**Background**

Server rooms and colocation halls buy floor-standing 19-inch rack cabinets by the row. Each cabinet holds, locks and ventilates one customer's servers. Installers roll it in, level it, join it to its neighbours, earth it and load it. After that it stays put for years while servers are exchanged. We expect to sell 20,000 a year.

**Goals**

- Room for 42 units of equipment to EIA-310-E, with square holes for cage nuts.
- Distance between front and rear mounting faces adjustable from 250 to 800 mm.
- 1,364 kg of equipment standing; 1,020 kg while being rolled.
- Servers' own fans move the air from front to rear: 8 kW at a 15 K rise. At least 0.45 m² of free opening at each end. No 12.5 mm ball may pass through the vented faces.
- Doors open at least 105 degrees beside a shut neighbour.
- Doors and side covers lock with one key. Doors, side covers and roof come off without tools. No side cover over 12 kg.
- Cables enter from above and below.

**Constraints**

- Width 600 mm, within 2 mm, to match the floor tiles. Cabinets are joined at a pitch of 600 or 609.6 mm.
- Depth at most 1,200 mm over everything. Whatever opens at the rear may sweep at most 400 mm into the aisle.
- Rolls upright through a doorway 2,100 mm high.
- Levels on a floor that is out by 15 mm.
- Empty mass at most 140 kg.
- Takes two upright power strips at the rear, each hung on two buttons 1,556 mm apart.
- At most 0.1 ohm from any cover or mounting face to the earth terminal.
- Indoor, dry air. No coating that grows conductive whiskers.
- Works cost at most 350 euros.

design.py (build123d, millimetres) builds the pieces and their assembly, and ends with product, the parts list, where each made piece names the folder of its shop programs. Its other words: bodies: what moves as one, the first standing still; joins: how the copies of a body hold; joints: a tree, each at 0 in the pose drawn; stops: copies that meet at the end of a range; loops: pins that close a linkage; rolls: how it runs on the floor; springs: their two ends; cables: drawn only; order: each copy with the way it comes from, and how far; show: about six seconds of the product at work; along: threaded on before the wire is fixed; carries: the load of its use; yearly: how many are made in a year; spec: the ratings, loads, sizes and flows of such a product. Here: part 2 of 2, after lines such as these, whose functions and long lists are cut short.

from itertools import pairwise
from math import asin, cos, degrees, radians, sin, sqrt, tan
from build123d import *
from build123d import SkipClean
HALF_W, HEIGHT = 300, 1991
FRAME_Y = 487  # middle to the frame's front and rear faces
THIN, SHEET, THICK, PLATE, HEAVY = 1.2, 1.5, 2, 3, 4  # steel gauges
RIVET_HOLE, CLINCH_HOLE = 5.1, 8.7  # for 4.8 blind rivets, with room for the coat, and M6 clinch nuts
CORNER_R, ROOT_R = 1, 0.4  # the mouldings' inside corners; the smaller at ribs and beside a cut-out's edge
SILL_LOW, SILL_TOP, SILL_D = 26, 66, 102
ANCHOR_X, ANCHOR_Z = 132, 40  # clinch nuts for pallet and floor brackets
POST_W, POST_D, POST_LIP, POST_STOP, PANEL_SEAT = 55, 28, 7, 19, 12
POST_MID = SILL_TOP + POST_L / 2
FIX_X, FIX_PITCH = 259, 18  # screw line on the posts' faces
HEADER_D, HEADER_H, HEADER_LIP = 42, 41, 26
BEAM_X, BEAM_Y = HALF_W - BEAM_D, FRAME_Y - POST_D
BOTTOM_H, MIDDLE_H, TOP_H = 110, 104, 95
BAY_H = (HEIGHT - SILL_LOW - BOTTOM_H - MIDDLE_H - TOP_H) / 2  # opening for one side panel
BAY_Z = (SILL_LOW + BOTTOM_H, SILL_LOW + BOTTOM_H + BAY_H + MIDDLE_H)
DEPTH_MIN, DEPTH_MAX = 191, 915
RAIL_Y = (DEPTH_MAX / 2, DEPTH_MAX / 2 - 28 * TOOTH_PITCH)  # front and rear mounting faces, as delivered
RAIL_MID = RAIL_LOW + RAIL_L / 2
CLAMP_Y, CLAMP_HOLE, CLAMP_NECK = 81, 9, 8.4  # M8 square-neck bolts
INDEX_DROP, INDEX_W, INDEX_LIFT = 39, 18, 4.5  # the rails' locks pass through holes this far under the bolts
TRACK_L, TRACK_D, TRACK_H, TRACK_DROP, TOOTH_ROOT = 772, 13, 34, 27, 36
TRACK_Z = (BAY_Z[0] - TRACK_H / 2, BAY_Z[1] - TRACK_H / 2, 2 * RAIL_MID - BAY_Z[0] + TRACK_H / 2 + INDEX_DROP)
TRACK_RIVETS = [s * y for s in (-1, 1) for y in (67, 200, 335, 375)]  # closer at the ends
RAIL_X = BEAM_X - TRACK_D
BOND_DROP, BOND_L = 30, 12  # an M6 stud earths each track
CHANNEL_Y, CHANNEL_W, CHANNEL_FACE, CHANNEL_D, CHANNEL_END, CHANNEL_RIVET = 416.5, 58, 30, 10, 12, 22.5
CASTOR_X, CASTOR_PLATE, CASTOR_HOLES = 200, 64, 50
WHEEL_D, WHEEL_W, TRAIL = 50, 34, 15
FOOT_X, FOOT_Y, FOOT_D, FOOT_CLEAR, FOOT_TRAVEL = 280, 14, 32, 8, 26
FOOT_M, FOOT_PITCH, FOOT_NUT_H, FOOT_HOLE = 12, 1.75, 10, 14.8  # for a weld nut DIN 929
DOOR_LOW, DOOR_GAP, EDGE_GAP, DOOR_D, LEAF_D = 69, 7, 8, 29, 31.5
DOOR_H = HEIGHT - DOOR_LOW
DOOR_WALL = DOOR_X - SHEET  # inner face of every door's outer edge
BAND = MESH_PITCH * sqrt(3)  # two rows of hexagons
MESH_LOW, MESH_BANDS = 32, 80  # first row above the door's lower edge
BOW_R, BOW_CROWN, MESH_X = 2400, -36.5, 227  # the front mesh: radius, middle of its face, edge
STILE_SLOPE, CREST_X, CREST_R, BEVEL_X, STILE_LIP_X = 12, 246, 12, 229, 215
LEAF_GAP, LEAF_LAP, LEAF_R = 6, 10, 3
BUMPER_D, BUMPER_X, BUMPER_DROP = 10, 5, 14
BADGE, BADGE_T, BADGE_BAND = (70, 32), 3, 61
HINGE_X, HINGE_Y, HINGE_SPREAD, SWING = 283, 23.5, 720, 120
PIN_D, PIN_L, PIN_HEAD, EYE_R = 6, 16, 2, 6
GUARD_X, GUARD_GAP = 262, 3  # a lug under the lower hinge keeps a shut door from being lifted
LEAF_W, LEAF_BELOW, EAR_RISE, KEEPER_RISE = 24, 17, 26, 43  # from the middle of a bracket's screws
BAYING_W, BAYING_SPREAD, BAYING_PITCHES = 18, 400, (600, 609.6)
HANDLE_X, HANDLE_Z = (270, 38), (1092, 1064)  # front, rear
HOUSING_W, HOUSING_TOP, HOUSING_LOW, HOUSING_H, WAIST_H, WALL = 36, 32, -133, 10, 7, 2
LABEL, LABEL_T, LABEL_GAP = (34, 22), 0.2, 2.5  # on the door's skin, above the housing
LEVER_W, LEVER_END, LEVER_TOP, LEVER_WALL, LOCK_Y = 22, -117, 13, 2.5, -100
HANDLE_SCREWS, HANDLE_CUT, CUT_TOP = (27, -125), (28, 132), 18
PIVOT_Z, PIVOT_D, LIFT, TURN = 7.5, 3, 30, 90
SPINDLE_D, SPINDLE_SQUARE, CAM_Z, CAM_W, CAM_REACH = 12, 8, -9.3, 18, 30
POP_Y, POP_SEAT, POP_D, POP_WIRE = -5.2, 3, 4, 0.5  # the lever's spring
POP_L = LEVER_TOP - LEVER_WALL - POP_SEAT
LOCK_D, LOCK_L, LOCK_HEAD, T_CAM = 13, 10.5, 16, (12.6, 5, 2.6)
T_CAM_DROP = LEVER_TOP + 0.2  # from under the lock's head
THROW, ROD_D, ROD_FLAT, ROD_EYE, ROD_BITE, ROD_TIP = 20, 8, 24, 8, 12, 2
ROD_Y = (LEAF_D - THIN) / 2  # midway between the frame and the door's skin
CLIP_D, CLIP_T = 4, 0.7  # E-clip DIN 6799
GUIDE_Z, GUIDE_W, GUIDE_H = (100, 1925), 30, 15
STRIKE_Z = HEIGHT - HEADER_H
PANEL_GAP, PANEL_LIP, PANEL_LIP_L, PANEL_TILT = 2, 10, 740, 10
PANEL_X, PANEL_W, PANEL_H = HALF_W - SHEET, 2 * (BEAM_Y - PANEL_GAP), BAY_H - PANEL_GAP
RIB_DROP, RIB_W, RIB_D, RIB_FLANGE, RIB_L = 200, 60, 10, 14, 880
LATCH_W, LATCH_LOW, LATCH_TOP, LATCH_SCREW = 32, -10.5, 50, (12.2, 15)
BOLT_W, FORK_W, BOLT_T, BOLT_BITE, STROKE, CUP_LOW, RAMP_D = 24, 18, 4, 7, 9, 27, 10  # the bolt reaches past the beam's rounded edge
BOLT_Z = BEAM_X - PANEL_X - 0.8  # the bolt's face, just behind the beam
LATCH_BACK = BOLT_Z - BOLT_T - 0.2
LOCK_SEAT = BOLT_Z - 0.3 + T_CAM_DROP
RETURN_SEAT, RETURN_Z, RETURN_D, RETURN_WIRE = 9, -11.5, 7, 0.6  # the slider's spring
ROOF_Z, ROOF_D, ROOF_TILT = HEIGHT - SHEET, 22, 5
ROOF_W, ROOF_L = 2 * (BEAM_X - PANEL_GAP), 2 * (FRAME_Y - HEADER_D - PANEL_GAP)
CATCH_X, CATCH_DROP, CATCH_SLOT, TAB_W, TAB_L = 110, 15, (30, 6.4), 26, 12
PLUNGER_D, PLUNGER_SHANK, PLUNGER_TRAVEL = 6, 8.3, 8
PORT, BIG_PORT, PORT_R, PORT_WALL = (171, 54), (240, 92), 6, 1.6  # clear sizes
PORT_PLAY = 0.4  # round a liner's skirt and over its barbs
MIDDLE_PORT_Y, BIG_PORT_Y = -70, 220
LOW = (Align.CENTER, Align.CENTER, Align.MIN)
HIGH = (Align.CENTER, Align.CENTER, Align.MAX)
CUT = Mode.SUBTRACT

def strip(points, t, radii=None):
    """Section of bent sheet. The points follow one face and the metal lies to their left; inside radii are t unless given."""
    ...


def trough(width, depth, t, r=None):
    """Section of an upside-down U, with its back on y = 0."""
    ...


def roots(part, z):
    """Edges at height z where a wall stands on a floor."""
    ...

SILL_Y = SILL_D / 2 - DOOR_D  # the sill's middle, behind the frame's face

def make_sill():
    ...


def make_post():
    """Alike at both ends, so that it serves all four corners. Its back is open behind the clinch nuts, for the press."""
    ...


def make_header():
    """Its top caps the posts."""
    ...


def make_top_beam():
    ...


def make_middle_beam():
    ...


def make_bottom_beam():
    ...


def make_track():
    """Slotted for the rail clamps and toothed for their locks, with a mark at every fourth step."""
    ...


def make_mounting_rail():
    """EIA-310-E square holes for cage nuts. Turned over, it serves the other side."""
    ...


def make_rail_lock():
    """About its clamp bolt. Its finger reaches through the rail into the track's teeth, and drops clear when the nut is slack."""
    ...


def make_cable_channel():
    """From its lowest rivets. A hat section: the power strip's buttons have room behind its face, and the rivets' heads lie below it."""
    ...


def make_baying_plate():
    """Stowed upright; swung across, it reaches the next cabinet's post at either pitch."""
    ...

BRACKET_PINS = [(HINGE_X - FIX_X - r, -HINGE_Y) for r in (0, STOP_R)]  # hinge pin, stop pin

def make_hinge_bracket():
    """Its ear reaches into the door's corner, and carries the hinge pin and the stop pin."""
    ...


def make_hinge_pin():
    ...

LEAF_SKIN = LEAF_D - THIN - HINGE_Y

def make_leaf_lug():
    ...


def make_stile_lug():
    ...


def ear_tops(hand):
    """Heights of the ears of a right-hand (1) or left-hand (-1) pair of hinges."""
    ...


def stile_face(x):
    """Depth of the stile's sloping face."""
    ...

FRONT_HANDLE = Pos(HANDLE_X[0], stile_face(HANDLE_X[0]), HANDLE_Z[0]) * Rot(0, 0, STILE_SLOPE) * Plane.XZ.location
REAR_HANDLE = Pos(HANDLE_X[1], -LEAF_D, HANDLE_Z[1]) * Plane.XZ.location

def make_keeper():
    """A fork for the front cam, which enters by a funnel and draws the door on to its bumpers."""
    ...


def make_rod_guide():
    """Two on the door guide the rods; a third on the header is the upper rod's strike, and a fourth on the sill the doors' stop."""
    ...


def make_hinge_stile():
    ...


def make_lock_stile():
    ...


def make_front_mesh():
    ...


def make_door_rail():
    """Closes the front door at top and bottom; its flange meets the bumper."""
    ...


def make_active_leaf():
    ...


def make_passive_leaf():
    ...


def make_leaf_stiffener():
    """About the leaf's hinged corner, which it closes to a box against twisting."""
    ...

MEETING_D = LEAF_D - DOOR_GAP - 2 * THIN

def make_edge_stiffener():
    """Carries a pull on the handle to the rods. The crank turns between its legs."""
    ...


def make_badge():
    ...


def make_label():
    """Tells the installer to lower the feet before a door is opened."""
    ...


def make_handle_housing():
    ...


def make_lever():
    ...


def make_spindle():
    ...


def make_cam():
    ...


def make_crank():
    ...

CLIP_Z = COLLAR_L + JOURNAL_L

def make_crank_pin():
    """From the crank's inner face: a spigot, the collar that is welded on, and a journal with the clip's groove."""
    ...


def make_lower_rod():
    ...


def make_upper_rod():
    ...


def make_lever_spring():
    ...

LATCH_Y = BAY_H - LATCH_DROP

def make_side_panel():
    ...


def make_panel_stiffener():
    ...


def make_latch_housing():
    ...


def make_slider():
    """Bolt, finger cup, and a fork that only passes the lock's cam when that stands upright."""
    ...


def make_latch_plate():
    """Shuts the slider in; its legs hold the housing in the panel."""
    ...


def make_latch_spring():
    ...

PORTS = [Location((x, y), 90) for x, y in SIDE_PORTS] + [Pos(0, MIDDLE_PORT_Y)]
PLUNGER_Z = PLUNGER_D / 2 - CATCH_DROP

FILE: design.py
def make_roof():
    bend, y, short = 2 * THIN, ROOF_L / 2, 3 * THIN - CATCH_DROP
    with BuildPart() as roof:
        extrude(Plane.XZ * trough(ROOF_W, ROOF_D, THIN), y - bend, both=True)
        extrude(Plane.YZ * strip([(y, -ROOF_D), (y, 0), (-y, 0), (-y, short)], THIN), ROOF_W / 2 - bend, both=True)
        for x in (-CATCH_X, CATCH_X):  # tabs into the front header
            extrude(Plane.YZ.offset(x) * strip([(-y, short), (-y, THIN - CATCH_DROP), (-y - TAB_L, THIN - CATCH_DROP)], THIN), TAB_W / 2, both=True)
        with BuildSketch():
            with Locations(PORTS):
                add(port_plan(PORT, PORT_WALL + PORT_PLAY))
            with Locations((0, BIG_PORT_Y)):
                add(port_plan(BIG_PORT, PORT_WALL + PORT_PLAY))
        extrude(amount=-THIN, mode=CUT)
        with BuildSketch(Plane.XZ.offset(-y)):
            with Locations((-CATCH_X, PLUNGER_Z), (CATCH_X, PLUNGER_Z)):
                Circle(PLUNGER_SHANK / 2)
        extrude(amount=THIN, mode=CUT)
    return roof.part

def port_plan(size, grow):
    with BuildSketch() as plan:
        RectangleRounded(size[0] + 2 * grow, size[1] + 2 * grow, PORT_R + grow)
    return plan.sketch


BARB_L, SKIRT_H = 40, 7


def port_liner(size, shut):
    """A rim and a skirt, with a barb in the middle of each long side."""
    y, catch = size[1] / 2 + PORT_WALL, -THIN - PORT_PLAY
    with BuildPart() as liner:
        extrude(port_plan(size, PORT_WALL + 4), SHEET)
        chamfer(liner.edges().group_by(Axis.Z)[-1], 0.5)
        extrude(port_plan(size, PORT_WALL), -SKIRT_H, taper=1)
        fillet(roots(liner, 0), ROOT_R)
        extrude(port_plan(size, 0), -SKIRT_H, taper=-1, mode=CUT)
        if shut:
            fillet(roots(liner, 0), PORT_WALL / 2)
        with BuildSketch():
            if shut:  # slits let the barbs give way
                with GridLocations(0, size[1] - SHEET, 1, 2):
                    SlotOverall(2.5 * BARB_L, SHEET)
            else:
                add(port_plan(size, 0))
        extrude(amount=SHEET, both=True, mode=CUT)
        with BuildSketch(Plane.YZ):
            Polygon((y - 0.5, catch), (y - 0.5, 0.5 - SKIRT_H), (y + 1.1, catch - 0.8), (y + 1.1, catch), align=None)
            mirror(about=Plane.YZ)
        extrude(amount=BARB_L / 2, both=True)
    return liner.part


def make_grommet():
    return port_liner(PORT, False)


def make_small_cap():
    return port_liner(PORT, True)


def make_large_cap():
    return port_liner(BIG_PORT, True)


# ---------------------------------------------------------------- bought parts
def screw(d, length, head_d, head_h, pointed=False):
    with BuildPart() as part:
        Cylinder(d / 2, length, align=HIGH)
        if pointed:
            chamfer(part.edges().group_by(Axis.Z)[0], 0.4 * d)
        Cylinder(head_d / 2, head_h, align=LOW)
        fillet(part.edges().group_by(Axis.Z)[-1], 0.6 * head_h)
        with BuildSketch(Plane.XY.offset(head_h)):
            RegularPolygon(0.3 * d, 6, major_radius=False)
        extrude(amount=-head_h / 2, mode=CUT)
    return part.part


def nut(d, flats, height):
    with BuildPart() as part:
        with BuildSketch():
            RegularPolygon(flats / 2, 6, major_radius=False, rotation=30)
            Circle(d / 2, mode=CUT)
        extrude(amount=height)
    return part.part


def turned(*steps, bore=0):
    """Cylinders (diameter, from z, to z) on one axis."""
    with BuildPart() as part:
        for d, low, high in steps:
            with Locations((0, 0, low)):
                Cylinder(d / 2, high - low, align=LOW)
        if bore:
            Hole(bore / 2)
    return part.part


CASTOR_H = SILL_TOP - PLATE
AXLE = Location((0, TRAIL, WHEEL_D / 2 - CASTOR_H), (0, 90, 0))


def make_castor_plate():
    with BuildPart() as plate:
        with BuildSketch():
            RectangleRounded(CASTOR_PLATE, CASTOR_PLATE, 6)
            with GridLocations(CASTOR_HOLES, CASTOR_HOLES, 2, 2):
                Circle(3.3, mode=CUT)
        extrude(amount=-PLATE)
        add(turned((44, -7, -PLATE), (10, -10.2, -7), (16, -12, -10.2)))  # ball race and king pin
    return plate.part


def make_castor_fork():
    with BuildPart() as fork:
        extrude(Plane.XZ.offset(-TRAIL) * Pos(0, -7) * trough(WHEEL_W + 7, CASTOR_H, PLATE, 1), WHEEL_D, both=True)
        with BuildSketch(Plane.YZ):
            with Locations((TRAIL, WHEEL_D / 2 - CASTOR_H)):
                Circle(9)
            with Locations((0, -10)):
                Rectangle(36, 6)
            make_hull()
        extrude(amount=WHEEL_D, both=True, mode=Mode.INTERSECT)
        Cylinder(5.1, 24, mode=CUT)
        with Locations(AXLE):
            Cylinder(4, WHEEL_W + 11)
    return fork.part


def make_castor_wheel():
    with BuildPart() as wheel:
        with Locations(AXLE):
            Cylinder(WHEEL_D / 2, WHEEL_W)
        fillet(wheel.edges().filter_by(GeomType.CIRCLE), 3)
        with Locations(AXLE):
            Hole(4.1)
    return wheel.part


def make_foot():
    with BuildPart() as foot:
        Cylinder(FOOT_D / 2, 8, align=LOW)
        chamfer(foot.edges().group_by(Axis.Z)[-1], 2)
        with BuildSketch():
            RegularPolygon(8.5, 6, major_radius=False)
        extrude(amount=16)
        Cylinder(FOOT_M / 2, 16 + 65, align=LOW)
    return foot.part


def make_clamp_bolt():
    with BuildPart() as bolt:
        Cylinder(9, 4, align=HIGH)
        fillet(bolt.edges().group_by(Axis.Z)[0], 3)
        Box(CLAMP_NECK, CLAMP_NECK, 3, align=LOW)
        Cylinder(4, 16, align=LOW)
    return bolt.part


def flange_nut(d, flats, flange):
    with BuildPart() as flanged:
        add([nut(d, flats, d), turned((flange, 0, 1.2), bore=d)])
    return flanged.part


def make_weld_nut():
    with BuildPart() as weld_nut:
        add([Pos(0, 0, -FOOT_NUT_H) * nut(FOOT_M, 19, FOOT_NUT_H), turned((FOOT_HOLE - 0.1, 0, 0.8), bore=FOOT_M)])
    return weld_nut.part


def make_rod_clip():
    with BuildPart() as clip:
        with BuildSketch():
            Circle(4.5)
            Circle(CLIP_D / 2, mode=CUT)
            Rectangle(9, 3.3, align=(Align.MIN, Align.CENTER), mode=CUT)
        extrude(amount=CLIP_T)
    return clip.part


def blind_rivet(grip):
    """As set, with the stump of its mandrel."""
    with BuildPart() as rivet:
        add(turned((10.1, 0, 2), (4.8, -grip, 0), (7, -grip - 4.8, -grip)))
        fillet(rivet.edges().group_by(Axis.Z)[-1], 1.3)
        with Locations((0, 0, 2)):
            Hole(1.5, 1.4)
    return rivet.part


def make_lock_barrel():
    return turned((LOCK_HEAD, 0, 1.5), (LOCK_D, -LOCK_L, 0), bore=9.2)


def make_lock_plug():
    with BuildPart() as plug:
        with BuildSketch(Plane.XY.offset(-T_CAM_DROP)):
            Circle(T_CAM[0] / 2)
            Rectangle(T_CAM[0], T_CAM[1], mode=Mode.INTERSECT)
        extrude(amount=-T_CAM[2])
        add(turned((9, -LOCK_L, 1.5), (T_CAM[1] - 0.2, -T_CAM_DROP, -LOCK_L)))
        with Locations((0, 0, 1.5)):  # keyway
            Box(1.6, 6, 9, align=HIGH, mode=CUT)
    return plug.part


def make_earth_tab():
    """6.3 quick-connect blade, pointing along -y."""
    with BuildPart() as tab:
        extrude(Plane.YZ * strip([(-16, 3), (-6, 3), (-4, 0), (5, 0)], 0.8), 6.3 / 2, both=True)
        with Locations((0, 4)):  # weld pad
            Box(12, 12, 0.8, align=LOW)
    return tab.part


# ---------------------------------------------------------------- places
HALF_TURN, OVER = Rot(0, 0, 180), Rot(0, 180, 0)
SIDES = (Location(), HALF_TURN)  # right, left
HANDS = (Location(), OVER)  # right, left, as seen from outside an end
FRONT, REAR = ENDS = [side * Pos(0, -FRAME_Y) for side in SIDES]
OUTWARD, INWARD = Rot(90, 0, 0), Rot(-90, 0, 0)  # turn z out of or into an end
INBOARD = Plane.YZ.location * OVER  # turns z from the right side toward the middle

sills = [end * Pos(0, SILL_Y, SILL_TOP) for end in ENDS]
castors = [Pos(x, y * (FRAME_Y - SILL_Y), CASTOR_H) * HALF_TURN for y in (-1, 1) for x in (CASTOR_X, -CASTOR_X)]
feet = [end * Pos(x, FOOT_Y) for end in ENDS for x in (FOOT_X, -FOOT_X)]
tracks = [side * Pos(BEAM_X, 0, z) for side in SIDES for z in TRACK_Z]
channels = [Pos(0, CHANNEL_Y, TRACK_Z[0] - TRACK_DROP) * side * Pos(BEAM_X, 0) for side in SIDES]
rails = [side * Pos(0, -y, RAIL_MID) * hand * Pos(RAIL_X, 0) for side, y in zip(SIDES, RAIL_Y) for hand in HANDS]
clamps = [side * Pos(0, CLAMP_Y - y, z) * hand * Pos(RAIL_X, 0) * INBOARD for side, y in zip(SIDES, RAIL_Y) for hand in HANDS for z in TRACK_Z]
rail_locks = [Pos(at.position) * SIDES[at.position.X < 0] for at in clamps]
bonds = [at * Pos(0, 0, -BOND_DROP) * INBOARD for at in tracks]
hung = [(FRONT, OVER), (REAR, Location()), (REAR, OVER)]  # front door, active leaf, passive leaf
brackets = [end * Pos(0, 0, POST_MID + z) * hand * Pos(FIX_X, 0) for end, hand in hung for z in (-HINGE_SPREAD, HINGE_SPREAD)]
eyes = [(b * Pos(*BRACKET_PINS[0], EAR_RISE - HEAVY / 2)).position for b in brackets]
pins = [Pos((b * Pos(x, y, EAR_RISE - HEAVY / 2)).position) * Pos(0, 0, -HEAVY / 2) for b in brackets for x, y in BRACKET_PINS]
lugs = [end * Pos(0, 0, z + PLATE / 2) * hand * Pos(HINGE_X, -HINGE_Y, -PLATE / 2) for (end, hand), s in zip(hung, (-1, 1, -1)) for z in ear_tops(s)]
keeper = FRONT * Pos(FIX_X, 0, POST_MID)
fixings = [place * Pos(0, 0, s * FIX_PITCH / 2) for place in (*brackets, keeper) for s in (-1, 1)]
skins = [FRONT * Pos(-GUARD_X, stile_face(GUARD_X)) * Rot(0, 0, -STILE_SLOPE) * Pos(0, SHEET), *[REAR * Pos(s * GUARD_X, THIN - LEAF_D) for s in (1, -1)]]
guards = [skin * Pos(0, LEAF_SKIN, eye.Z - HEAVY / 2 - GUARD_GAP - PLATE / 2) * hand * Pos(0, 0, -PLATE / 2) for skin, eye, (_, hand) in zip(skins, eyes[::2], hung)]
studs = [castor * hole * Pos(0, 0, PLATE) * OVER for castor in castors for hole in GridLocations(CASTOR_HOLES, CASTOR_HOLES, 2, 2)]
strike, door_stop = REAR * Pos(HANDLE_X[1], 0, STRIKE_Z), REAR * Pos(BUMPER_X, 0, SILL_TOP) * HALF_TURN
bumpers = [FRONT * Pos(FIX_X, 0, z) * INWARD for z in (DOOR_LOW + BUMPER_DROP, HEIGHT - BUMPER_DROP)]
bumpers += [REAR * Pos(BUMPER_X, 0, z) * INWARD for z in (SILL_TOP + GUIDE_H - BUMPER_D / 2, HEIGHT - BUMPER_DROP)]
baying = [end * Pos(FIX_X, 0, POST_MID + z) * OUTWARD for end in ENDS for z in (-BAYING_SPREAD, BAYING_SPREAD)]
handles = [FRONT * FRONT_HANDLE, REAR * REAR_HANDLE]
rod_eyes = [handles[1] * Pos(0, s * THROW, ROD_Y - LEAF_D) for s in (-1, 1)]
crank_pins = [handles[1] * Pos(0, s * THROW, CAM_Z - HEAVY) * OVER for s in (-1, 1)]

panels = [side * Pos(PANEL_X, 0, z) * Plane.YZ.location for side in SIDES for z in BAY_Z]
latches = [panel * Pos(0, LATCH_Y) for panel in panels]
locks = [handle * Pos(0, LOCK_Y, LEVER_TOP) for handle in handles] + [latch * Pos(0, 0, LOCK_SEAT) for latch in latches]
roof_top = Pos(0, 0, ROOF_Z)
plungers = [roof_top * Pos(x, ROOF_L / 2 - THIN, PLUNGER_Z) * OUTWARD for x in (CATCH_X, -CATCH_X)]

# Bonding leads: the body, its tab, and the tab on the frame. Their push-on receptacles are not drawn
LEAD_X, LEAD_Y, LEAD_Z, LEAD_DROP = 262, 402, 1880, 50
UPRIGHT = INWARD * HALF_TURN  # on a door's inner face, blade down
leads = [
    ("front door", FRONT * Pos(-LEAD_X, stile_face(LEAD_X), LEAD_Z - LEAD_DROP) * Rot(0, 0, -STILE_SLOPE) * UPRIGHT * Pos(0, 0, SHEET), FRONT * Pos(-LEAD_X, 0, LEAD_Z) * OUTWARD),
    *[(body, REAR * Pos(s * LEAD_X, THIN - LEAF_D, LEAD_Z - LEAD_DROP) * UPRIGHT, REAR * Pos(s * LEAD_X, 0, LEAD_Z) * OUTWARD) for body, s in (("active leaf", 1), ("passive leaf", -1))],
    *[(f"panel {k + 1}", panels[k] * Pos(s * (LEAD_Y - LEAD_DROP), PANEL_H - LEAD_DROP, -THIN) * OVER, panels[k] * Pos(s * LEAD_Y, BAY_H + 4, BEAM_X - PANEL_X) * OVER) for k, s in enumerate((-1, -1, 1, 1))],
    ("roof", roof_top * Pos(0, 120 - ROOF_L / 2, -THIN) * OVER, FRONT * Pos(LEAD_DROP, HEADER_D, HEIGHT - 15) * UPRIGHT),
]
# The doors' and panels' leads hang in a loop, so far under their tabs, for the whole swing or tilt
DOOR_SAG, PANEL_SAG, SAG_R = 35, 85, 10

sags = [[end * Pos(s * (LEAD_X - 8), -LEAF_D / 2, LEAD_Z - LEAD_DROP - DOOR_SAG) * at for at in (Pos(0, SAG_R, SAG_R) * OUTWARD, Location())] for end, s in ((FRONT, -1), (REAR, 1), (REAR, -1))]
sags += [[panel * Pos(s * (LEAD_Y - LEAD_DROP / 2), PANEL_H - LEAD_DROP - PANEL_SAG, -PANEL_SEAT) * Rot(0, 0, -90 * s)] for panel, s in zip(panels, (-1, -1, 1, 1))]

if __name__ == "__main__":
    sill, post, header = make_sill(), make_post(), make_header()
    top_beam, middle_beam, bottom_beam = make_top_beam(), make_middle_beam(), make_bottom_beam()
    track, rail, channel, bolt, clamp_nut = make_track(), make_mounting_rail(), make_cable_channel(), make_clamp_bolt(), flange_nut(8, 13, 17.9)
    bracket, pin, lug, guide, baying_plate = make_hinge_bracket(), make_hinge_pin(), make_leaf_lug(), make_rod_guide(), make_baying_plate()
    door_rail, stiffener, panel, rib, grommet = make_door_rail(), make_leaf_stiffener(), make_side_panel(), make_panel_stiffener(), make_grommet()
    housing, lever, spindle, lever_spring = make_handle_housing(), make_lever(), make_spindle(), make_lever_spring()
    latch_housing, slider, latch_plate, latch_spring = make_latch_housing(), make_slider(), make_latch_plate(), make_latch_spring()
    castor_plate, fork, wheel, foot = make_castor_plate(), make_castor_fork(), make_castor_wheel(), make_foot()
    barrel, plug, tab, rail_lock, label = make_lock_barrel(), make_lock_plug(), make_earth_tab(), make_rail_lock(), make_label()
    sheet_screw, small_screw = screw(4.8, 9.5, 9.1, 4, True), screw(2.9, 9.5, 5.5, 2.4, True)
    clinch_nut, small_nut = turned((CLINCH_HOLE, -0.9, 0), (11, 0, 4), bore=6), flange_nut(6, 10, 14.2)
    track_rivet, channel_rivet = blind_rivet(PLATE + PLATE), blind_rivet(SHEET + PLATE)  # each through to the beam
    weld_nut, stile_lug, crank_pin, rod_clip = make_weld_nut(), make_stile_lug(), make_crank_pin(), make_rod_clip()
    door = Pos(0, 0, DOOR_LOW)
    assembly = Compound(children=[
        *[at * sill for at in sills],  # Sill
        *[end * Pos(0, 0, POST_MID) * hand * Pos(HALF_W, 0) * post for end in ENDS for hand in HANDS],  # Post
        *[end * Pos(0, 0, HEIGHT) * header for end in ENDS],  # Header
        *[side * Pos(HALF_W, 0, SILL_LOW) * bottom_beam for side in SIDES],  # Bottom beam
        *[side * Pos(HALF_W, 0, BAY_Z[1] - MIDDLE_H) * middle_beam for side in SIDES],  # Middle beam
        *[side * Pos(HALF_W, 0, HEIGHT - TOP_H) * top_beam for side in SIDES],  # Top beam
        *[at * Pos(0, 0, CASTOR_H) * weld_nut for at in feet],  # Weld nut
        *[end * Pos(x, PLATE - DOOR_D, ANCHOR_Z) * INWARD * clinch_nut for end in ENDS for x in (ANCHOR_X, -ANCHOR_X)],  # Anchor nut
        *[at * Pos(0, SHEET) * INWARD * clinch_nut for at in fixings],  # Post nut
        REAR * Pos(0, SILL_D - DOOR_D, ANCHOR_Z) * INWARD * turned((7.5, 0, 1), (6, 1, 16)),  # Earth stud-1
        REAR * Pos(0, SILL_D - DOOR_D + 1, ANCHOR_Z) * INWARD * small_nut,  # Earth nut-1
        *[at * tab for lead in leads for at in lead[1:]],  # Earth tab
        *[at * castor_plate for at in castors],  # Castor plate
        *[at * fork for at in castors],  # Castor fork
        *[at * wheel for at in castors],  # Castor wheel
        *[at * turned((6, 0, 15)) for at in studs],  # Castor stud
        *[at * Pos(0, 0, 2 * PLATE) * small_nut for at in studs],  # Castor nut
        *[at * Pos(0, 0, FOOT_CLEAR) * foot for at in feet],  # Foot
        *[at * track for at in tracks],  # Track
        *[at * Pos(-PLATE, y, -TRACK_DROP) * INBOARD * track_rivet for at in tracks for y in TRACK_RIVETS],  # Track rivet
        *[at * turned((7.5, 0, 1), (6, 1, BOND_L)) for at in bonds],  # Bond stud
        *[at * Pos(0, 0, PLATE) * small_nut for at in bonds],  # Earth nut
        *[at * channel for at in channels],  # Cable channel
        *[at * Pos(-SHEET, s * CHANNEL_RIVET, z - TRACK_Z[0]) * INBOARD * channel_rivet for at in channels for z in TRACK_Z for s in (-1, 1)],  # Channel rivet
        *[at * rail for at in rails],  # Mounting rail
        *[at * Pos(0, 0, -PLATE) * bolt for at in clamps],  # Clamp bolt
        *[at * rail_lock for at in rail_locks],  # Rail lock
        *[at * Pos(0, 0, THICK + SHEET) * clamp_nut for at in clamps],  # Clamp nut
        *[at * bracket for at in brackets],  # Hinge bracket
        *[at * pin for at in pins],  # Hinge pin
        *[at * stile_lug for at in lugs[:2]],  # Stile lug
        *[at * lug for at in lugs[2:] + guards],  # Leaf lug
        keeper * make_keeper(),  # Keeper-1
        *[at * Pos(0, -HEAVY) * OUTWARD * screw(6, 10, 10.5, 3.3) for at in fixings],  # Bracket screw
        *[at * baying_plate for at in baying],  # Baying plate
        *[at * Pos(0, 0, THIN) * sheet_screw for at in baying],  # Baying screw
        *[at * turned((BUMPER_D, -DOOR_GAP - 1, 0)) for at in bumpers],  # Bumper
        FRONT * door * make_front_mesh(),  # Front mesh-1
        FRONT * door * make_hinge_stile(),  # Hinge stile-1
        FRONT * door * make_lock_stile(),  # Lock stile-1
        *[FRONT * at * door_rail for at in (door, Pos(0, 0, HEIGHT) * OVER)],  # Door rail
        FRONT * door * Pos(0, BOW_CROWN, MESH_LOW + BADGE_BAND * BAND) * OUTWARD * make_badge(),  # Badge-1
        REAR * door * make_active_leaf(),  # Active leaf-1
        REAR * door * make_passive_leaf(),  # Passive leaf-1
        *[REAR * Pos(0, 0, POST_MID) * hand * Pos(DOOR_WALL, THIN - LEAF_D) * stiffener for hand in HANDS],  # Leaf stiffener
        REAR * door * Pos(LEAF_GAP / 2 + THIN, THIN - LEAF_D + MEETING_D / 2, DOOR_H / 2) * make_edge_stiffener(),  # Edge stiffener-1
        *[at * guide for at in (*[REAR * Pos(HANDLE_X[1], THIN - LEAF_D, z) * HALF_TURN * hand for z, hand in zip(GUIDE_Z, HANDS)], strike, door_stop)],  # Rod guide
        *[at * housing for at in handles],  # Handle housing
        *[at * Pos(0, HOUSING_TOP + LABEL_GAP + LABEL[1] / 2) * label for at in handles],  # Warning label
        *[at * Pos(0, y, -t) * OVER * small_screw for at, t in zip(handles, (SHEET, THIN)) for y in HANDLE_SCREWS],  # Handle screw
        *[at * spindle for at in handles],  # Spindle
        *[at * lever for at in handles],  # Lever
        *[at * Pos(0, 0, PIVOT_Z) * Rot(0, 90, 0) * turned((PIVOT_D, -LEVER_W / 2, LEVER_W / 2), bore=1.8) for at in handles],  # Pivot pin
        *[at * Pos(0, POP_Y, POP_SEAT) * lever_spring for at in handles],  # Lever spring
        handles[0] * Pos(0, 0, CAM_Z) * make_cam(),  # Cam-1
        handles[1] * Pos(0, 0, CAM_Z) * make_crank(),  # Crank-1
        *[at * Pos(0, 0, CAM_Z - HEAVY - 1) * turned((12, 0, 1), bore=4.3) for at in handles],  # Spindle washer
        *[at * Pos(0, 0, CAM_Z - HEAVY - 1) * OVER * screw(4, 10, 7.6, 2.2) for at in handles],  # Spindle screw
        rod_eyes[0] * HALF_TURN * make_lower_rod(),  # Lower rod-1
        rod_eyes[1] * make_upper_rod(),  # Upper rod-1
        *[at * crank_pin for at in crank_pins],  # Crank pin
        *[at * Pos(0, 0, CLIP_Z) * rod_clip for at in crank_pins],  # Rod clip
        *[at * barrel for at in locks],  # Lock barrel
        *[at * plug for at in locks],  # Lock plug
        *[at * panel for at in panels],  # Side panel
        *[at * Pos(0, PANEL_H - RIB_DROP, -THIN) * rib for at in panels],  # Panel stiffener
        *[at * latch_housing for at in latches],  # Latch housing
        *[at * slider for at in latches],  # Slider
        *[at * Pos(0, RETURN_SEAT, RETURN_Z) * INWARD * latch_spring for at in latches],  # Latch spring
        *[at * latch_plate for at in latches],  # Latch plate
        *[at * Pos(s * LATCH_SCREW[0], LATCH_SCREW[1], LATCH_BACK - THIN) * OVER * small_screw for at in latches for s in (-1, 1)],  # Latch screw
        roof_top * make_roof(),  # Roof-1
        *[roof_top * at * grommet for at in PORTS[:4]],  # Grommet
        roof_top * PORTS[4] * make_small_cap(),  # Small cap-1
        roof_top * Pos(0, BIG_PORT_Y) * make_large_cap(),  # Large cap-1
        *[at * turned((PLUNGER_SHANK, -THIN, 0), (11, 0, 14), bore=PLUNGER_D + 0.1) for at in plungers],  # Plunger body
        *[at * turned((PLUNGER_D, -THIN - PLUNGER_TRAVEL, 14), (13, 14, 22)) for at in plungers],  # Plunger pin
    ])


# ---------------------------------------------------------------- product
def copies(name, first, last=None):
    """Names of the first so many copies of a piece, or of those from first to last."""
    return [f"{name}-{k}" for k in (range(first, last + 1) if last else range(1, first + 1))]


def at(place, *point):
    return list((place * Pos(*point or (0, 0, 0))).position)


def way(place, *direction):
    return list(Vector(at(place, *direction)) - place.position)


def joint(name, kind, on, place, axis, span=None, **words):
    """The joint has the name of the body that it moves."""
    return {"name": name, "type": kind, "on": on, "moves": name, "at": at(place), "axis": way(place, *axis), **({"range": span} if span else {}), **words}


def put(names, place, direction, travel=60, **words):
    return {"put": [names] if isinstance(names, str) else names, "from": way(place, *direction), "travel": travel, **words}


def made(name, material, finish):
    return {"folder": name.lower().replace(" ", "_"), "material": material, "finish": finish}


BLACK, FLAKE = "#2b2d31 paint", "dark grey zinc flake"
STRONG, RESIN, NYLON = "structural steel S355", "PC-ABS V0", "PA6-GF30 V0"
CASTOR = {"bought": "low-level swivel castor, top plate 64 x 64, 50 x 34 nylon, 400 kg", "material": "steel", "finish": "blackened steel"}
LOCK = {"bought": "knurled press-in wafer lock 13 x 10.5 with T-cam, quarter turn, keyed alike", "material": "zinc die-cast", "finish": "chrome"}
PLUNGER = {"bought": "self-clinching spring plunger, pin 6, travel 8", "material": "stainless steel 304", "finish": "stainless steel"}
pieces = {
    **{n: made(n, STRONG, BLACK) for n in ("Sill", "Post", "Top beam", "Middle beam", "Bottom beam", "Mounting rail", "Hinge stile", "Lock stile", "Stile lug", "Leaf lug", "Edge stiffener")},
    **{n: made(n, STRONG, FLAKE) for n in ("Hinge bracket", "Keeper", "Cam", "Crank")},
    "Track": made("Track", STRONG, "zinc steel"),
    "Rail lock": made("Rail lock", "galvanised steel DX51D", "zinc steel"),
    **{n: made(n, "mild steel S235", "zinc steel") for n in ("Lower rod", "Upper rod")},
    **{n: made(n, "steel DC01", BLACK) for n in (
        "Header", "Cable channel", "Baying plate", "Rod guide", "Front mesh", "Door rail",
        "Active leaf", "Passive leaf", "Leaf stiffener", "Side panel", "Panel stiffener", "Latch plate", "Roof")},
    **{n: made(n, "cold-heading steel C10C", FLAKE) for n in ("Hinge pin", "Crank pin")},
    "Spindle": made("Spindle", "zinc", "zinc"),
    **{n: made(n, NYLON, "#303236 plastic") for n in ("Handle housing", "Lever")},
    **{n: made(n, RESIN, "#1a1a1c plastic") for n in ("Latch housing", "Grommet", "Small cap", "Large cap")},
    "Slider": made("Slider", NYLON, "#1a1a1c plastic"),
    "Badge": made("Badge", "ABS", "#b5222f plastic"),
    "Warning label": {"bought": "self-adhesive label 34 x 22, printed: feet down before opening", "material": "PC", "finish": "#f0c419 plastic", "grams": 0.2},
    **{n: made(n, "stainless spring steel 301", "stainless steel") for n in ("Lever spring", "Latch spring")},
    "Baying screw": {"bought": "TAPPING 4.8x9.5", "finish": "blackened steel"},
    **{n: {"bought": size, "finish": "blackened steel"} for n, size in {  # the machine screws have a locking patch
        "Bracket screw": "ISO7380 M6x10", "Spindle screw": "ISO7380 M4x10", "Handle screw": "TAPPING 2.9x9.5", "Latch screw": "TAPPING 2.9x9.5",
        "Anchor nut": "CLINCH M6", "Post nut": "CLINCH M6", "Castor stud": "STUD M6x15"}.items()},
    "Bumper": {"bought": "FOOT 10x8"},  # drawn free; the locked door squeezes it
    "Track rivet": {"bought": "steel blind rivet 4.8 x 12, dome, zinc flake, grip 6 to 8", "material": "mild steel", "finish": "zinc steel", "set": True},
    "Channel rivet": {"bought": "steel blind rivet 4.8 x 10, dome, zinc flake, grip 4 to 6", "material": "mild steel", "finish": "zinc steel", "set": True},
    "Rod clip": {"bought": "DIN6799 4", "finish": "blackened steel", "flexible": True},
    **{n: {"bought": f"serrated flange nut M{d}, class 8, DIN 6923", "material": "steel", "finish": "blackened steel",
           "threads": [{"male": False, "d": d, "pitch": pitch, "from": [0, 0, 0], "to": [0, 0, d]}]} for n, d, pitch in (("Clamp nut", 8, 1.25), ("Castor nut", 6, 1), ("Earth nut", 6, 1))},
    "Castor plate": {**CASTOR, "grams": 130}, "Castor fork": {**CASTOR, "grams": 100},
    "Castor wheel": {**CASTOR, "material": "PA6", "finish": "#77797c plastic", "grams": 70},
    "Lock barrel": LOCK, "Lock plug": LOCK, "Plunger body": PLUNGER, "Plunger pin": PLUNGER,
    "Foot": {"bought": "steel levelling foot M12 x 65, base 32, 900 kg", "material": "steel", "finish": "blackened steel",
             "threads": [{"male": True, "d": FOOT_M, "pitch": FOOT_PITCH, "from": [0, 0, 16], "to": [0, 0, 81]}]},
    "Clamp bolt": {"bought": "cup head short square neck bolt ISO 8678 M8 x 16, class 8.8", "material": "steel", "finish": "blackened steel",
                   "threads": [{"male": True, "d": 8, "pitch": 1.25, "from": [0, 0, 3], "to": [0, 0, 16]}]},
    "Weld nut": {"bought": "hexagon weld nut DIN 929 M12", "material": "mild steel S235", "finish": BLACK,
                 "threads": [{"male": False, "d": FOOT_M, "pitch": FOOT_PITCH, "from": [0, 0, -FOOT_NUT_H], "to": [0, 0, 0.8]}]},

    **{n: {"bought": f"weld stud M6 x {length}, ISO 13918 PT, steel 4.8, copper plated", "material": "mild steel S235", "finish": "copper plated steel",
           "threads": [{"male": True, "d": 6, "pitch": 1, "from": [0, 0, 1], "to": [0, 0, length]}]} for n, length in (("Earth stud", 16), ("Bond stud", BOND_L))},
    "Earth tab": {"bought": "weld-on earth tab, 6.3 x 0.8 quick-connect blade", "material": "steel DC01", "finish": "nickel"},
    "Pivot pin": {"bought": "spring pin ISO 8752 3 x 22", "material": "spring steel", "finish": "blackened steel"},
    "Spindle washer": {"bought": "large washer ISO 7093 M4, zinc flake", "material": "steel", "finish": "zinc steel"},
}

WORLD, X, Y, Z, BACK_X, BACK_Y, DOWN = Location(), (1, 0, 0), (0, 1, 0), (0, 0, 1), (-1, 0, 0), (0, -1, 0), (0, 0, -1)
bodies, joints, stops, springs = {"frame": []}, [], [], []

# Frame: MIG welded; strike and door stop are spot welded; weld nuts, earth tabs and hinge pins are projection welded
joins = [[f"Post-{k + 1}", f"{name}-{k // 2 + 1}", "weld"] for k in range(4) for name in ("Sill", "Header")]
joins += [[f"{name} beam-{side}", other, "weld"] for name in ("Bottom", "Middle", "Top") for side, posts in ((1, (1, 4)), (2, (2, 3))) for other in [f"Post-{k}" for k in posts]]
joins += [[beam_copy, sill_copy, "weld"] for beam_copy in copies("Bottom beam", 2) for sill_copy in copies("Sill", 2)]
joins += [[f"Weld nut-{k + 1}", f"Sill-{k // 2 + 1}", "weld"] for k in range(4)]
# These nuts and studs, and the roof's plungers, are clinched: the sheet flows into their undercut
joins += [[f"{name}-{k + 1}", f"Sill-{k // each + 1}", "press"] for name, each in (("Anchor nut", 2), ("Castor stud", 8)) for k in range(2 * each)]
post_nuts = {1: copies("Post nut", 13, 14), 2: copies("Post nut", 4), 3: copies("Post nut", 5, 8), 4: copies("Post nut", 9, 12)}
joins += [[name, f"Post-{k}", "press"] for k, names in post_nuts.items() for name in names]
track_beams = [f"{level} beam-{side}" for side in (1, 2) for level in ("Bottom", "Middle", "Top")]
joins += [["Earth stud-1", "Sill-2", "weld"]] + [[f"Bond stud-{k}", other, "weld"] for k, other in enumerate(track_beams, 1)]

joins += [["Rod guide-3", "Header-2", "weld"], ["Rod guide-4", "Sill-2", "weld"]] + [[f"Hinge pin-{k + 1}", f"Hinge bracket-{k // 2 + 1}", "weld"] for k in range(12)]
joins += [[f"Bumper-{k + 1}", other, "glue"] for k, other in enumerate(("Post-1", "Post-1", "Rod guide-4", "Header-2"))]
bonded = [("Hinge stile-1", "Post-2"), ("Active leaf-1", "Post-3"), ("Passive leaf-1", "Post-4"), ("Side panel-1", "Middle beam-1"),
          ("Side panel-2", "Top beam-1"), ("Side panel-3", "Middle beam-2"), ("Side panel-4", "Top beam-2"), ("Roof-1", "Header-1")]
joins += [[f"Earth tab-{2 * k + 1 + end}", pair[end], "weld"] for k, pair in enumerate(bonded) for end in (0, 1)]
order = [{"group": f"sill {k + 1}", "steps": [{"put": [f"Sill-{k + 1}"]}, put(copies("Castor stud", 8 * k + 1, 8 * k + 8), WORLD, Z), put(copies("Weld nut", 2 * k + 1, 2 * k + 2), WORLD, DOWN),
                                              {"put": copies("Anchor nut", 2 * k + 1, 2 * k + 2), "path": [way(end, 0, 10, 0), [0, 0, -40]]}]} for k, end in enumerate(ENDS)]
order += [{"group": f"post {k}", "steps": [{"put": [f"Post-{k}"]}, put(names, ENDS[k > 2], Y)]} for k, names in post_nuts.items()]
order += [
    {"put": ["@sill 1"]}, put("Bottom beam-1", WORLD, X), put("Bottom beam-2", WORLD, BACK_X), put("@sill 2", WORLD, DOWN),
    *[put(f"@post {k}", ENDS[k > 2], BACK_Y) for k in post_nuts],
    put(["Middle beam-1", "Top beam-1"], WORLD, X), put(["Middle beam-2", "Top beam-2"], WORLD, BACK_X), put(copies("Header", 2), WORLD, Z),
    put("Rod guide-3", REAR, BACK_Y), put("Rod guide-4", WORLD, Z), put(copies("Bond stud", 3), WORLD, BACK_X), put(copies("Bond stud", 4, 6), WORLD, X),
    put("Earth stud-1", WORLD, BACK_Y), *[put(f"Earth tab-{2 * k + 2}", lead[2], Z) for k, lead in enumerate(leads)],
    put("Earth nut-1", WORLD, BACK_Y),
]

# Castors and feet. A foot has no end stop: its range ends while the nut is still full of thread
for k, (castor, place) in enumerate(zip(castors, feet), 1):
    bodies |= {f"swivel {k}": [f"Castor fork-{k}"], f"wheel {k}": [f"Castor wheel-{k}"], f"foot {k}": [f"Foot-{k}"]}
    joints += [joint(f"swivel {k}", "hinge", "frame", castor, Z), joint(f"wheel {k}", "hinge", f"swivel {k}", castor * AXLE, Z),
               joint(f"foot {k}", "screw", "frame", place, DOWN, [0, 360 * FOOT_TRAVEL / FOOT_PITCH], pitch=FOOT_PITCH)]
    order += [put([f"Castor plate-{k}", f"Castor fork-{k}", f"Castor wheel-{k}"], WORLD, DOWN, 80)]
    # The fork is swivelled clear of the socket; here the nuts pass beside it
    order += [{"put": copies("Castor nut", 4 * k - n, 4 * k - n + 1), "path": [[0, 0, -10], way(castor, x, 0, 0), [0, 0, -60]]} for n, x in ((3, -6), (1, 6))]
order += [put(copies("Foot", 4), WORLD, DOWN, 90)]

# Tracks and rails. A serrated nut on a stud of the frame earths each track, and the clamps earth the rails on their masked lands.
for k, (place, level) in enumerate(zip(tracks, (0, 1, 2) * 2), 1):
    bolts = [f"Clamp bolt-{3 * number + level + 1}" for number in ((0, 3) if k < 4 else (1, 2))]
    rivets = copies("Track rivet", 8 * k - 7, 8 * k)
    joins += [[rivet, track_beams[k - 1], "stake"] for rivet in rivets]
    order += [{"group": f"track {k}", "steps": [{"put": [f"Track-{k}"]}, put(bolts, place, X)]},
              put(f"@track {k}", place, BACK_X), put(rivets, place, BACK_X), put(f"Earth nut-{k + 1}", place, BACK_X)]
for k, (place, track_copy) in enumerate(zip(rails, ("Track-2", "Track-5", "Track-5", "Track-2")), 1):
    bolts, fingers, nuts = [copies(name, 3 * k - 2, 3 * k) for name in ("Clamp bolt", "Rail lock", "Clamp nut")]
    span = [RAIL_Y[k > 2] - depth / 2 for depth in (DEPTH_MAX, DEPTH_MIN)]
    bodies[f"rail {k}"] = [f"Mounting rail-{k}", *bolts, *nuts]
    joints += [joint(f"rail {k}", "slide", "frame", place * Pos(0, CLAMP_Y), Y, span, after=dict.fromkeys(map(str.lower, fingers), INDEX_LIFT), holds_by=[fingers[1], track_copy])]
    stops += [{"joint": f"rail {k}", "at": end, "between": [bolts[1], track_copy]} for end in span]
    for finger, bolt_copy, nut_copy, seat in zip(fingers, bolts, nuts, rail_locks[3 * k - 3:]):
        bodies[finger.lower()] = [finger]
        joints += [joint(finger.lower(), "slide", f"rail {k}", seat, DOWN, [0, INDEX_LIFT], holds_by=[nut_copy, finger])]
        stops += [{"joint": finger.lower(), "at": end, "between": [finger, bolt_copy]} for end in (0, INDEX_LIFT)]
    order += [{"put": [f"Mounting rail-{k}"], "path": [way(place, -60, 0, 0), way(place, 0, 30, 0), [0, 0, HEIGHT]]}, put(fingers, place, BACK_X), put(nuts, place, BACK_X)]
joins += [[f"Channel rivet-{k + 1}", track_beams[k // 2], "stake"] for k in range(12)]
for k, side in enumerate(SIDES):
    order += [put(f"Cable channel-{k + 1}", side, BACK_X), put(copies("Channel rivet", 6 * k + 1, 6 * k + 6), side, BACK_X)]

# Fittings on the frame's faces
for k, place in enumerate(brackets, 1):
    order += [{"group": f"hinge {k}", "steps": [{"put": [f"Hinge bracket-{k}"]}, put(copies("Hinge pin", 2 * k - 1, 2 * k), WORLD, DOWN, 40)]}, put(f"@hinge {k}", place, BACK_Y)]
order += [put(copies("Baying plate", 2) + copies("Bumper", 2), FRONT, BACK_Y), put(copies("Baying plate", 3, 4) + copies("Bumper", 3, 4), REAR, BACK_Y),
          put(copies("Bracket screw", 4) + copies("Baying screw", 2), FRONT, BACK_Y),
          put(copies("Bracket screw", 5, 12) + copies("Baying screw", 3, 4), REAR, BACK_Y)]

# Roof. It has no hinge: it tilts on two tabs in the front header's slots
liners = copies("Grommet", 4) + ["Small cap-1", "Large cap-1"]
roof_pivot = roof_top * Pos(0, -ROOF_L / 2 - PANEL_GAP - SHEET, -CATCH_DROP)
bodies["roof"] = ["Roof-1", *liners, *copies("Plunger body", 2), "Earth tab-15"]
joins += [[liner, "Roof-1", "snap"] for liner in liners]
joints += [joint("roof", "hinge", "frame", roof_pivot, X, [0, ROOF_TILT], lifts_off=True, holds_by=["Plunger pin-1", "Header-2"],
                 after={f"roof pin {k}": PLUNGER_TRAVEL for k in (1, 2)})]
order += [{"group": "roof", "steps": [{"put": ["Roof-1"]}, put("Earth tab-15", WORLD, DOWN), put(liners, WORLD, Z)]},
          {"put": ["@roof"], "turn": {"at": at(roof_pivot), "axis": X, "angle": ROOF_TILT}, "path": [way(Rot(ROOF_TILT, 0, 0), 0, TAB_L + 2, 0), [0, 0, 60]]}]
# The plungers are clinched in before the roof is fitted with their pins drawn back; here they follow it
for k, place in enumerate(plungers, 1):
    bodies[f"roof pin {k}"] = [f"Plunger pin-{k}"]
    joins += [[f"Plunger body-{k}", "Roof-1", "press"]]
    joints += [joint(f"roof pin {k}", "slide", "roof", place, Z, [0, PLUNGER_TRAVEL])]
    order += [put([f"Plunger body-{k}", f"Plunger pin-{k}"], place, Z)]

# Side panels: stiffeners spot welded. A panel has no hinge: it tilts on its hooked lip
for k, (place, latch) in enumerate(zip(panels, latches), 1):
    pivot, screws, lock = place * Pos(0, 2 * THIN, -2 * THIN), copies("Latch screw", 2 * k - 1, 2 * k), [f"Lock barrel-{k + 2}", f"Lock plug-{k + 2}"]
    bodies |= {f"panel {k}": [f"{name}-{k}" for name in ("Side panel", "Panel stiffener", "Latch housing", "Latch plate", "Latch spring")] + [*screws, lock[0], f"Earth tab-{2 * k + 5}"],
               f"slider {k}": [f"Slider-{k}"], f"panel lock {k}": [lock[1]]}
    joins += [[f"Panel stiffener-{k}", f"Side panel-{k}", "weld"], [lock[0], f"Latch housing-{k}", "press"]]
    joints += [joint(f"panel {k}", "hinge", "frame", pivot, X, [0, PANEL_TILT], lifts_off=True, holds_by=[f"Slider-{k}", bonded[k + 2][1]], after={f"panel lock {k}": TURN, f"slider {k}": STROKE}),
               joint(f"panel lock {k}", "hinge", f"panel {k}", latch, DOWN, [0, TURN]),
               joint(f"slider {k}", "slide", f"panel {k}", latch * Pos(0, CUP_LOW, BOLT_Z), BACK_Y, [0, STROKE], after={f"panel lock {k}": TURN})]
    stops += [{"joint": f"slider {k}", "at": end, "between": [f"Slider-{k}", f"Latch housing-{k}"]} for end in (0, STROKE)]
    springs += [{"copy": f"Latch spring-{k}", "from": [f"panel {k}", at(latch, 0, RETURN_SEAT, RETURN_Z)], "to": [f"slider {k}", at(latch, 0, CUP_LOW, RETURN_Z)]}]
    order += [{"group": f"panel {k}", "steps": [{"put": [f"Side panel-{k}"]}, put([f"Panel stiffener-{k}", f"Earth tab-{2 * k + 5}"], place, DOWN), put(f"Latch housing-{k}", place, Z), put(lock, place, Z)]},
              {"put": [f"@panel {k}"], "turn": {"at": at(pivot), "axis": way(place, *X), "angle": PANEL_TILT}, "path": [[0, 0, PANEL_LIP + 4], way(place, 0, 0, 60)]},
              *[put(names, place, DOWN) for names in (f"Latch spring-{k}", f"Slider-{k}", f"Latch plate-{k}", screws)]]

# Doors: stiles, stiffeners and guides spot welded; lugs and the front door's rails MIG welded.
# They lift off only while open, and the front door hangs on the left only
door_lugs = [copies("Stile lug", 2) + ["Leaf lug-5"], copies("Leaf lug", 2) + ["Leaf lug-6"], copies("Leaf lug", 3, 4) + ["Leaf lug-7"]]
bodies |= {"front door": ["Front mesh-1", "Hinge stile-1", "Lock stile-1", "Badge-1", *copies("Door rail", 2), *door_lugs[0], "Earth tab-1"],
           "active leaf": ["Active leaf-1", "Leaf stiffener-1", "Edge stiffener-1", *door_lugs[1], *copies("Rod guide", 2), "Earth tab-3"],
           "passive leaf": ["Passive leaf-1", "Leaf stiffener-2", *door_lugs[2], "Earth tab-5"],
           "lower rod": ["Lower rod-1"], "upper rod": ["Upper rod-1"]}
joins += [[stile, other, "weld"] for stile in ("Hinge stile-1", "Lock stile-1") for other in ("Front mesh-1", *copies("Door rail", 2))]
joins += [[name, bonded[k][0], "weld"] for k in range(3) for name in door_lugs[k]] + [[f"Leaf stiffener-{k}", bonded[k][0], "weld"] for k in (1, 2)]
joins += [[name, "Active leaf-1", "weld"] for name in ("Edge stiffener-1", *copies("Rod guide", 2))] + [["Badge-1", "Front mesh-1", "glue"]]
order += [{"group": "crank", "steps": [{"put": ["Crank-1"]}, put(copies("Crank pin", 2), REAR, Y)]}]
unlocked, handle_steps = {}, {}
for k, (end, door_body, place, tongue) in enumerate(zip(("front", "rear"), ("front door", "active leaf"), handles, ("Cam-1", "Crank-1")), 1):
    key, lift, turn = f"{end} lock", f"{end} lever", f"{end} spindle"
    screws, lock, unlocked[end] = copies("Handle screw", 2 * k - 1, 2 * k), [f"Lock barrel-{k}", f"Lock plug-{k}"], {key: TURN, lift: LIFT, turn: TURN}
    bodies[door_body] += [f"Handle housing-{k}", *screws, f"Warning label-{k}"]
    bodies |= {turn: [f"{name}-{k}" for name in ("Spindle", "Pivot pin", "Lever spring", "Spindle washer", "Spindle screw")] + [tongue], lift: [f"Lever-{k}", lock[0]], key: [lock[1]]}
    joins += [[f"Pivot pin-{k}", f"Spindle-{k}", "press"], [lock[0], f"Lever-{k}", "press"], [f"Warning label-{k}", ("Lock stile-1", "Active leaf-1")[k - 1], "glue"]]
    joints += [joint(turn, "hinge", door_body, place, DOWN, [0, TURN], after={lift: LIFT}, holds_by="hand"),
               joint(lift, "hinge", turn, place * Pos(0, 0, PIVOT_Z), BACK_X, [0, LIFT], after={key: TURN}, holds_by=[lock[1], f"Handle housing-{k}"]),
               joint(key, "hinge", lift, locks[k - 1], DOWN, [0, TURN])]
    stops += [{"joint": lift, "at": LIFT, "between": [f"Lever-{k}", f"Handle housing-{k}"]}] + [{"joint": turn, "at": a, "between": [tongue, f"Handle housing-{k}"]} for a in (0, TURN)]
    springs += [{"copy": f"Lever spring-{k}", "from": [turn, at(place, 0, POP_Y, POP_SEAT)], "to": [lift, at(place, 0, POP_Y, POP_SEAT + POP_L)]}]
    order += [{"group": lift, "steps": [{"put": [f"Spindle-{k}"]}, put(f"Lever spring-{k}", place, Z), put(f"Lever-{k}", place, Z), put(f"Pivot pin-{k}", place, X)]}]
    handle_steps[end] = [put([f"Handle housing-{k}", f"Warning label-{k}"], place, Z), put(screws, place, DOWN), put(f"@{lift}", place, Z),
                         put(lock, place, Z, turn={"at": at(locks[k - 1]), "axis": way(place, *Z), "angle": TURN}),
                         *[put(name, place, DOWN) for name in ((tongue, "@crank")[k - 1], f"Spindle washer-{k}", f"Spindle screw-{k}")]]
bodies["rear spindle"] += copies("Crank pin", 2) + copies("Rod clip", 2)
joins += [[f"Crank pin-{k}", "Crank-1", "weld"] for k in (1, 2)]  # projection welded under the collar
joins += [[f"Rod clip-{k}", f"Crank pin-{k}", "snap"] for k in (1, 2)]
guide_eyes = [REAR * Pos(HANDLE_X[1], -ROD_Y, z + s * THICK / 2) for z, s in zip(GUIDE_Z, (1, -1))]
joints += [joint(rod, "hinge", "rear spindle", eye, Z) for rod, eye in zip(("lower rod", "upper rod"), rod_eyes)]
joints += [joint("front door", "hinge", "frame", Pos(eyes[0]), DOWN, [0, SWING], lifts_off=True, after=unlocked["front"], holds_by=["Cam-1", "Keeper-1"]),
           joint("active leaf", "hinge", "frame", Pos(eyes[2]), Z, [0, SWING], lifts_off=True, after=unlocked["rear"], holds_by=["Lower rod-1", "Sill-2"]),
           joint("passive leaf", "hinge", "frame", Pos(eyes[4]), DOWN, [0, SWING], lifts_off=True, after={**unlocked["rear"], "active leaf": SWING}, holds_by=["Passive leaf-1", "Active leaf-1"])]
stops += [{"joint": leads[k][0], "at": SWING, "between": [door_lugs[k][0], f"Hinge pin-{4 * k + 2}"]} for k in range(3)]
# A rod is slid into its guide, dropped on its pin and clipped
rod_steps = [{"put": [rod], "turn": {"at": at(eye), "axis": way(REAR, *X), "angle": -s * 0.65}, "path": [way(REAR * Rot(-s * 0.65, 0, 0), 0, 0, s * 55), way(REAR, 0, 1200, 0)]}
             for rod, eye, s in zip(("Lower rod-1", "Upper rod-1"), guide_eyes, (1, -1))]
rod_steps += [{"put": copies("Rod clip", 2), "path": [way(crank_pins[0], -8, 0, 0), way(REAR, 0, 1200, 0)]}]
# Each door is dropped on its pins while open. The front one stays open for its keeper, which here passes a door that is moved aside
hang = [{"put": [f"@{lead[0]}"], "turn": {"at": list(eye), "axis": axis, "angle": 90}, "path": [[0, 0, PIN_L + 2], way(end * hand, 80, 0, 0)]} for lead, eye, (end, hand), axis in zip(leads, eyes[::2], hung, (DOWN, Z, DOWN))]
opened = {name: way(FRONT, 0, -300, 0) for body in ("front door", "front spindle", "front lever", "front lock") for name in bodies[body]}
order += [
    {"group": "front door", "steps": [
        {"put": ["Front mesh-1"]}, put(["Hinge stile-1", "Lock stile-1"], FRONT, BACK_Y), put(door_lugs[0] + ["Earth tab-1"], FRONT, Y),
        put("Door rail-1", WORLD, DOWN), put("Door rail-2", WORLD, Z), put("Badge-1", FRONT, BACK_Y), *handle_steps["front"]]},
    {"group": "passive leaf", "steps": [{"put": ["Passive leaf-1"]}, put(bodies["passive leaf"][1:], REAR, Y)]},
    {"group": "active leaf", "steps": [{"put": ["Active leaf-1"]}, put(bodies["active leaf"][1:9], REAR, Y), *handle_steps["rear"]]},
    hang[2], hang[1], *rod_steps,
    hang[0], put("Keeper-1", FRONT, BACK_Y, aside=opened), put(copies("Bracket screw", 13, 14), FRONT, BACK_Y, aside=opened),
]

cables = [{"d": 4, "finish": "#a5c43a plastic", "through": [["frame", at(fixed, 0, -14, 3.4), way(fixed, *BACK_Y)], [body, at(moving, 0, -14, 3.4), way(moving, *Y)]]} for body, moving, fixed in leads]
for cable, sag in zip(cables, sags):
    cable["through"][1:1] = [["frame", at(place), way(place, *BACK_Y)] for place in sag]

product = {
    "name": "Server rack enclosure", "yearly": 20000,
    "pieces": pieces, "bodies": bodies, "joins": joins, "joints": joints, "stops": stops, "springs": springs, "cables": cables, "order": order,
    "loops": [{"between": [rod, "active leaf"], "type": "slot", "at": at(eye), "axis": Y, "along": Z} for rod, eye in zip(("lower rod", "upper rod"), guide_eyes)],
    "rolls": {"along": Y, "wheels": [[f"wheel {k}", f"Castor wheel-{k}"] for k in range(1, 5)]},
    "carries": [{"on": copies("Mounting rail", 4), "newtons": 13400}],
    "show": [{"move": {"front lock": TURN, "rear lock": TURN}, "seconds": 0.6}, {"move": {"front lever": LIFT, "rear lever": LIFT}, "seconds": 0.5},
             {"move": {"front spindle": TURN, "rear spindle": TURN}, "seconds": 0.8}, {"move": {"front door": SWING, "active leaf": SWING}, "seconds": 1.8},
             {"move": {"passive leaf": SWING, "panel lock 4": TURN}, "seconds": 1.2}, {"move": {"slider 4": STROKE}, "seconds": 0.4}, {"move": {"panel 4": PANEL_TILT}, "seconds": 0.8}],
    "spec": {"size": [2 * HALF_W, 1070, HEIGHT], "grams": 128000, "rated_kg": 1364, "mates": [["Mounting rail-1", "rack 19 posts"]],  # the load on its feet; 1020 kg on the castors
             "air": {"in": BACK_Y, "watts": 8000, "rise": 15}},  # the heat is the servers', and their fans move the air
}
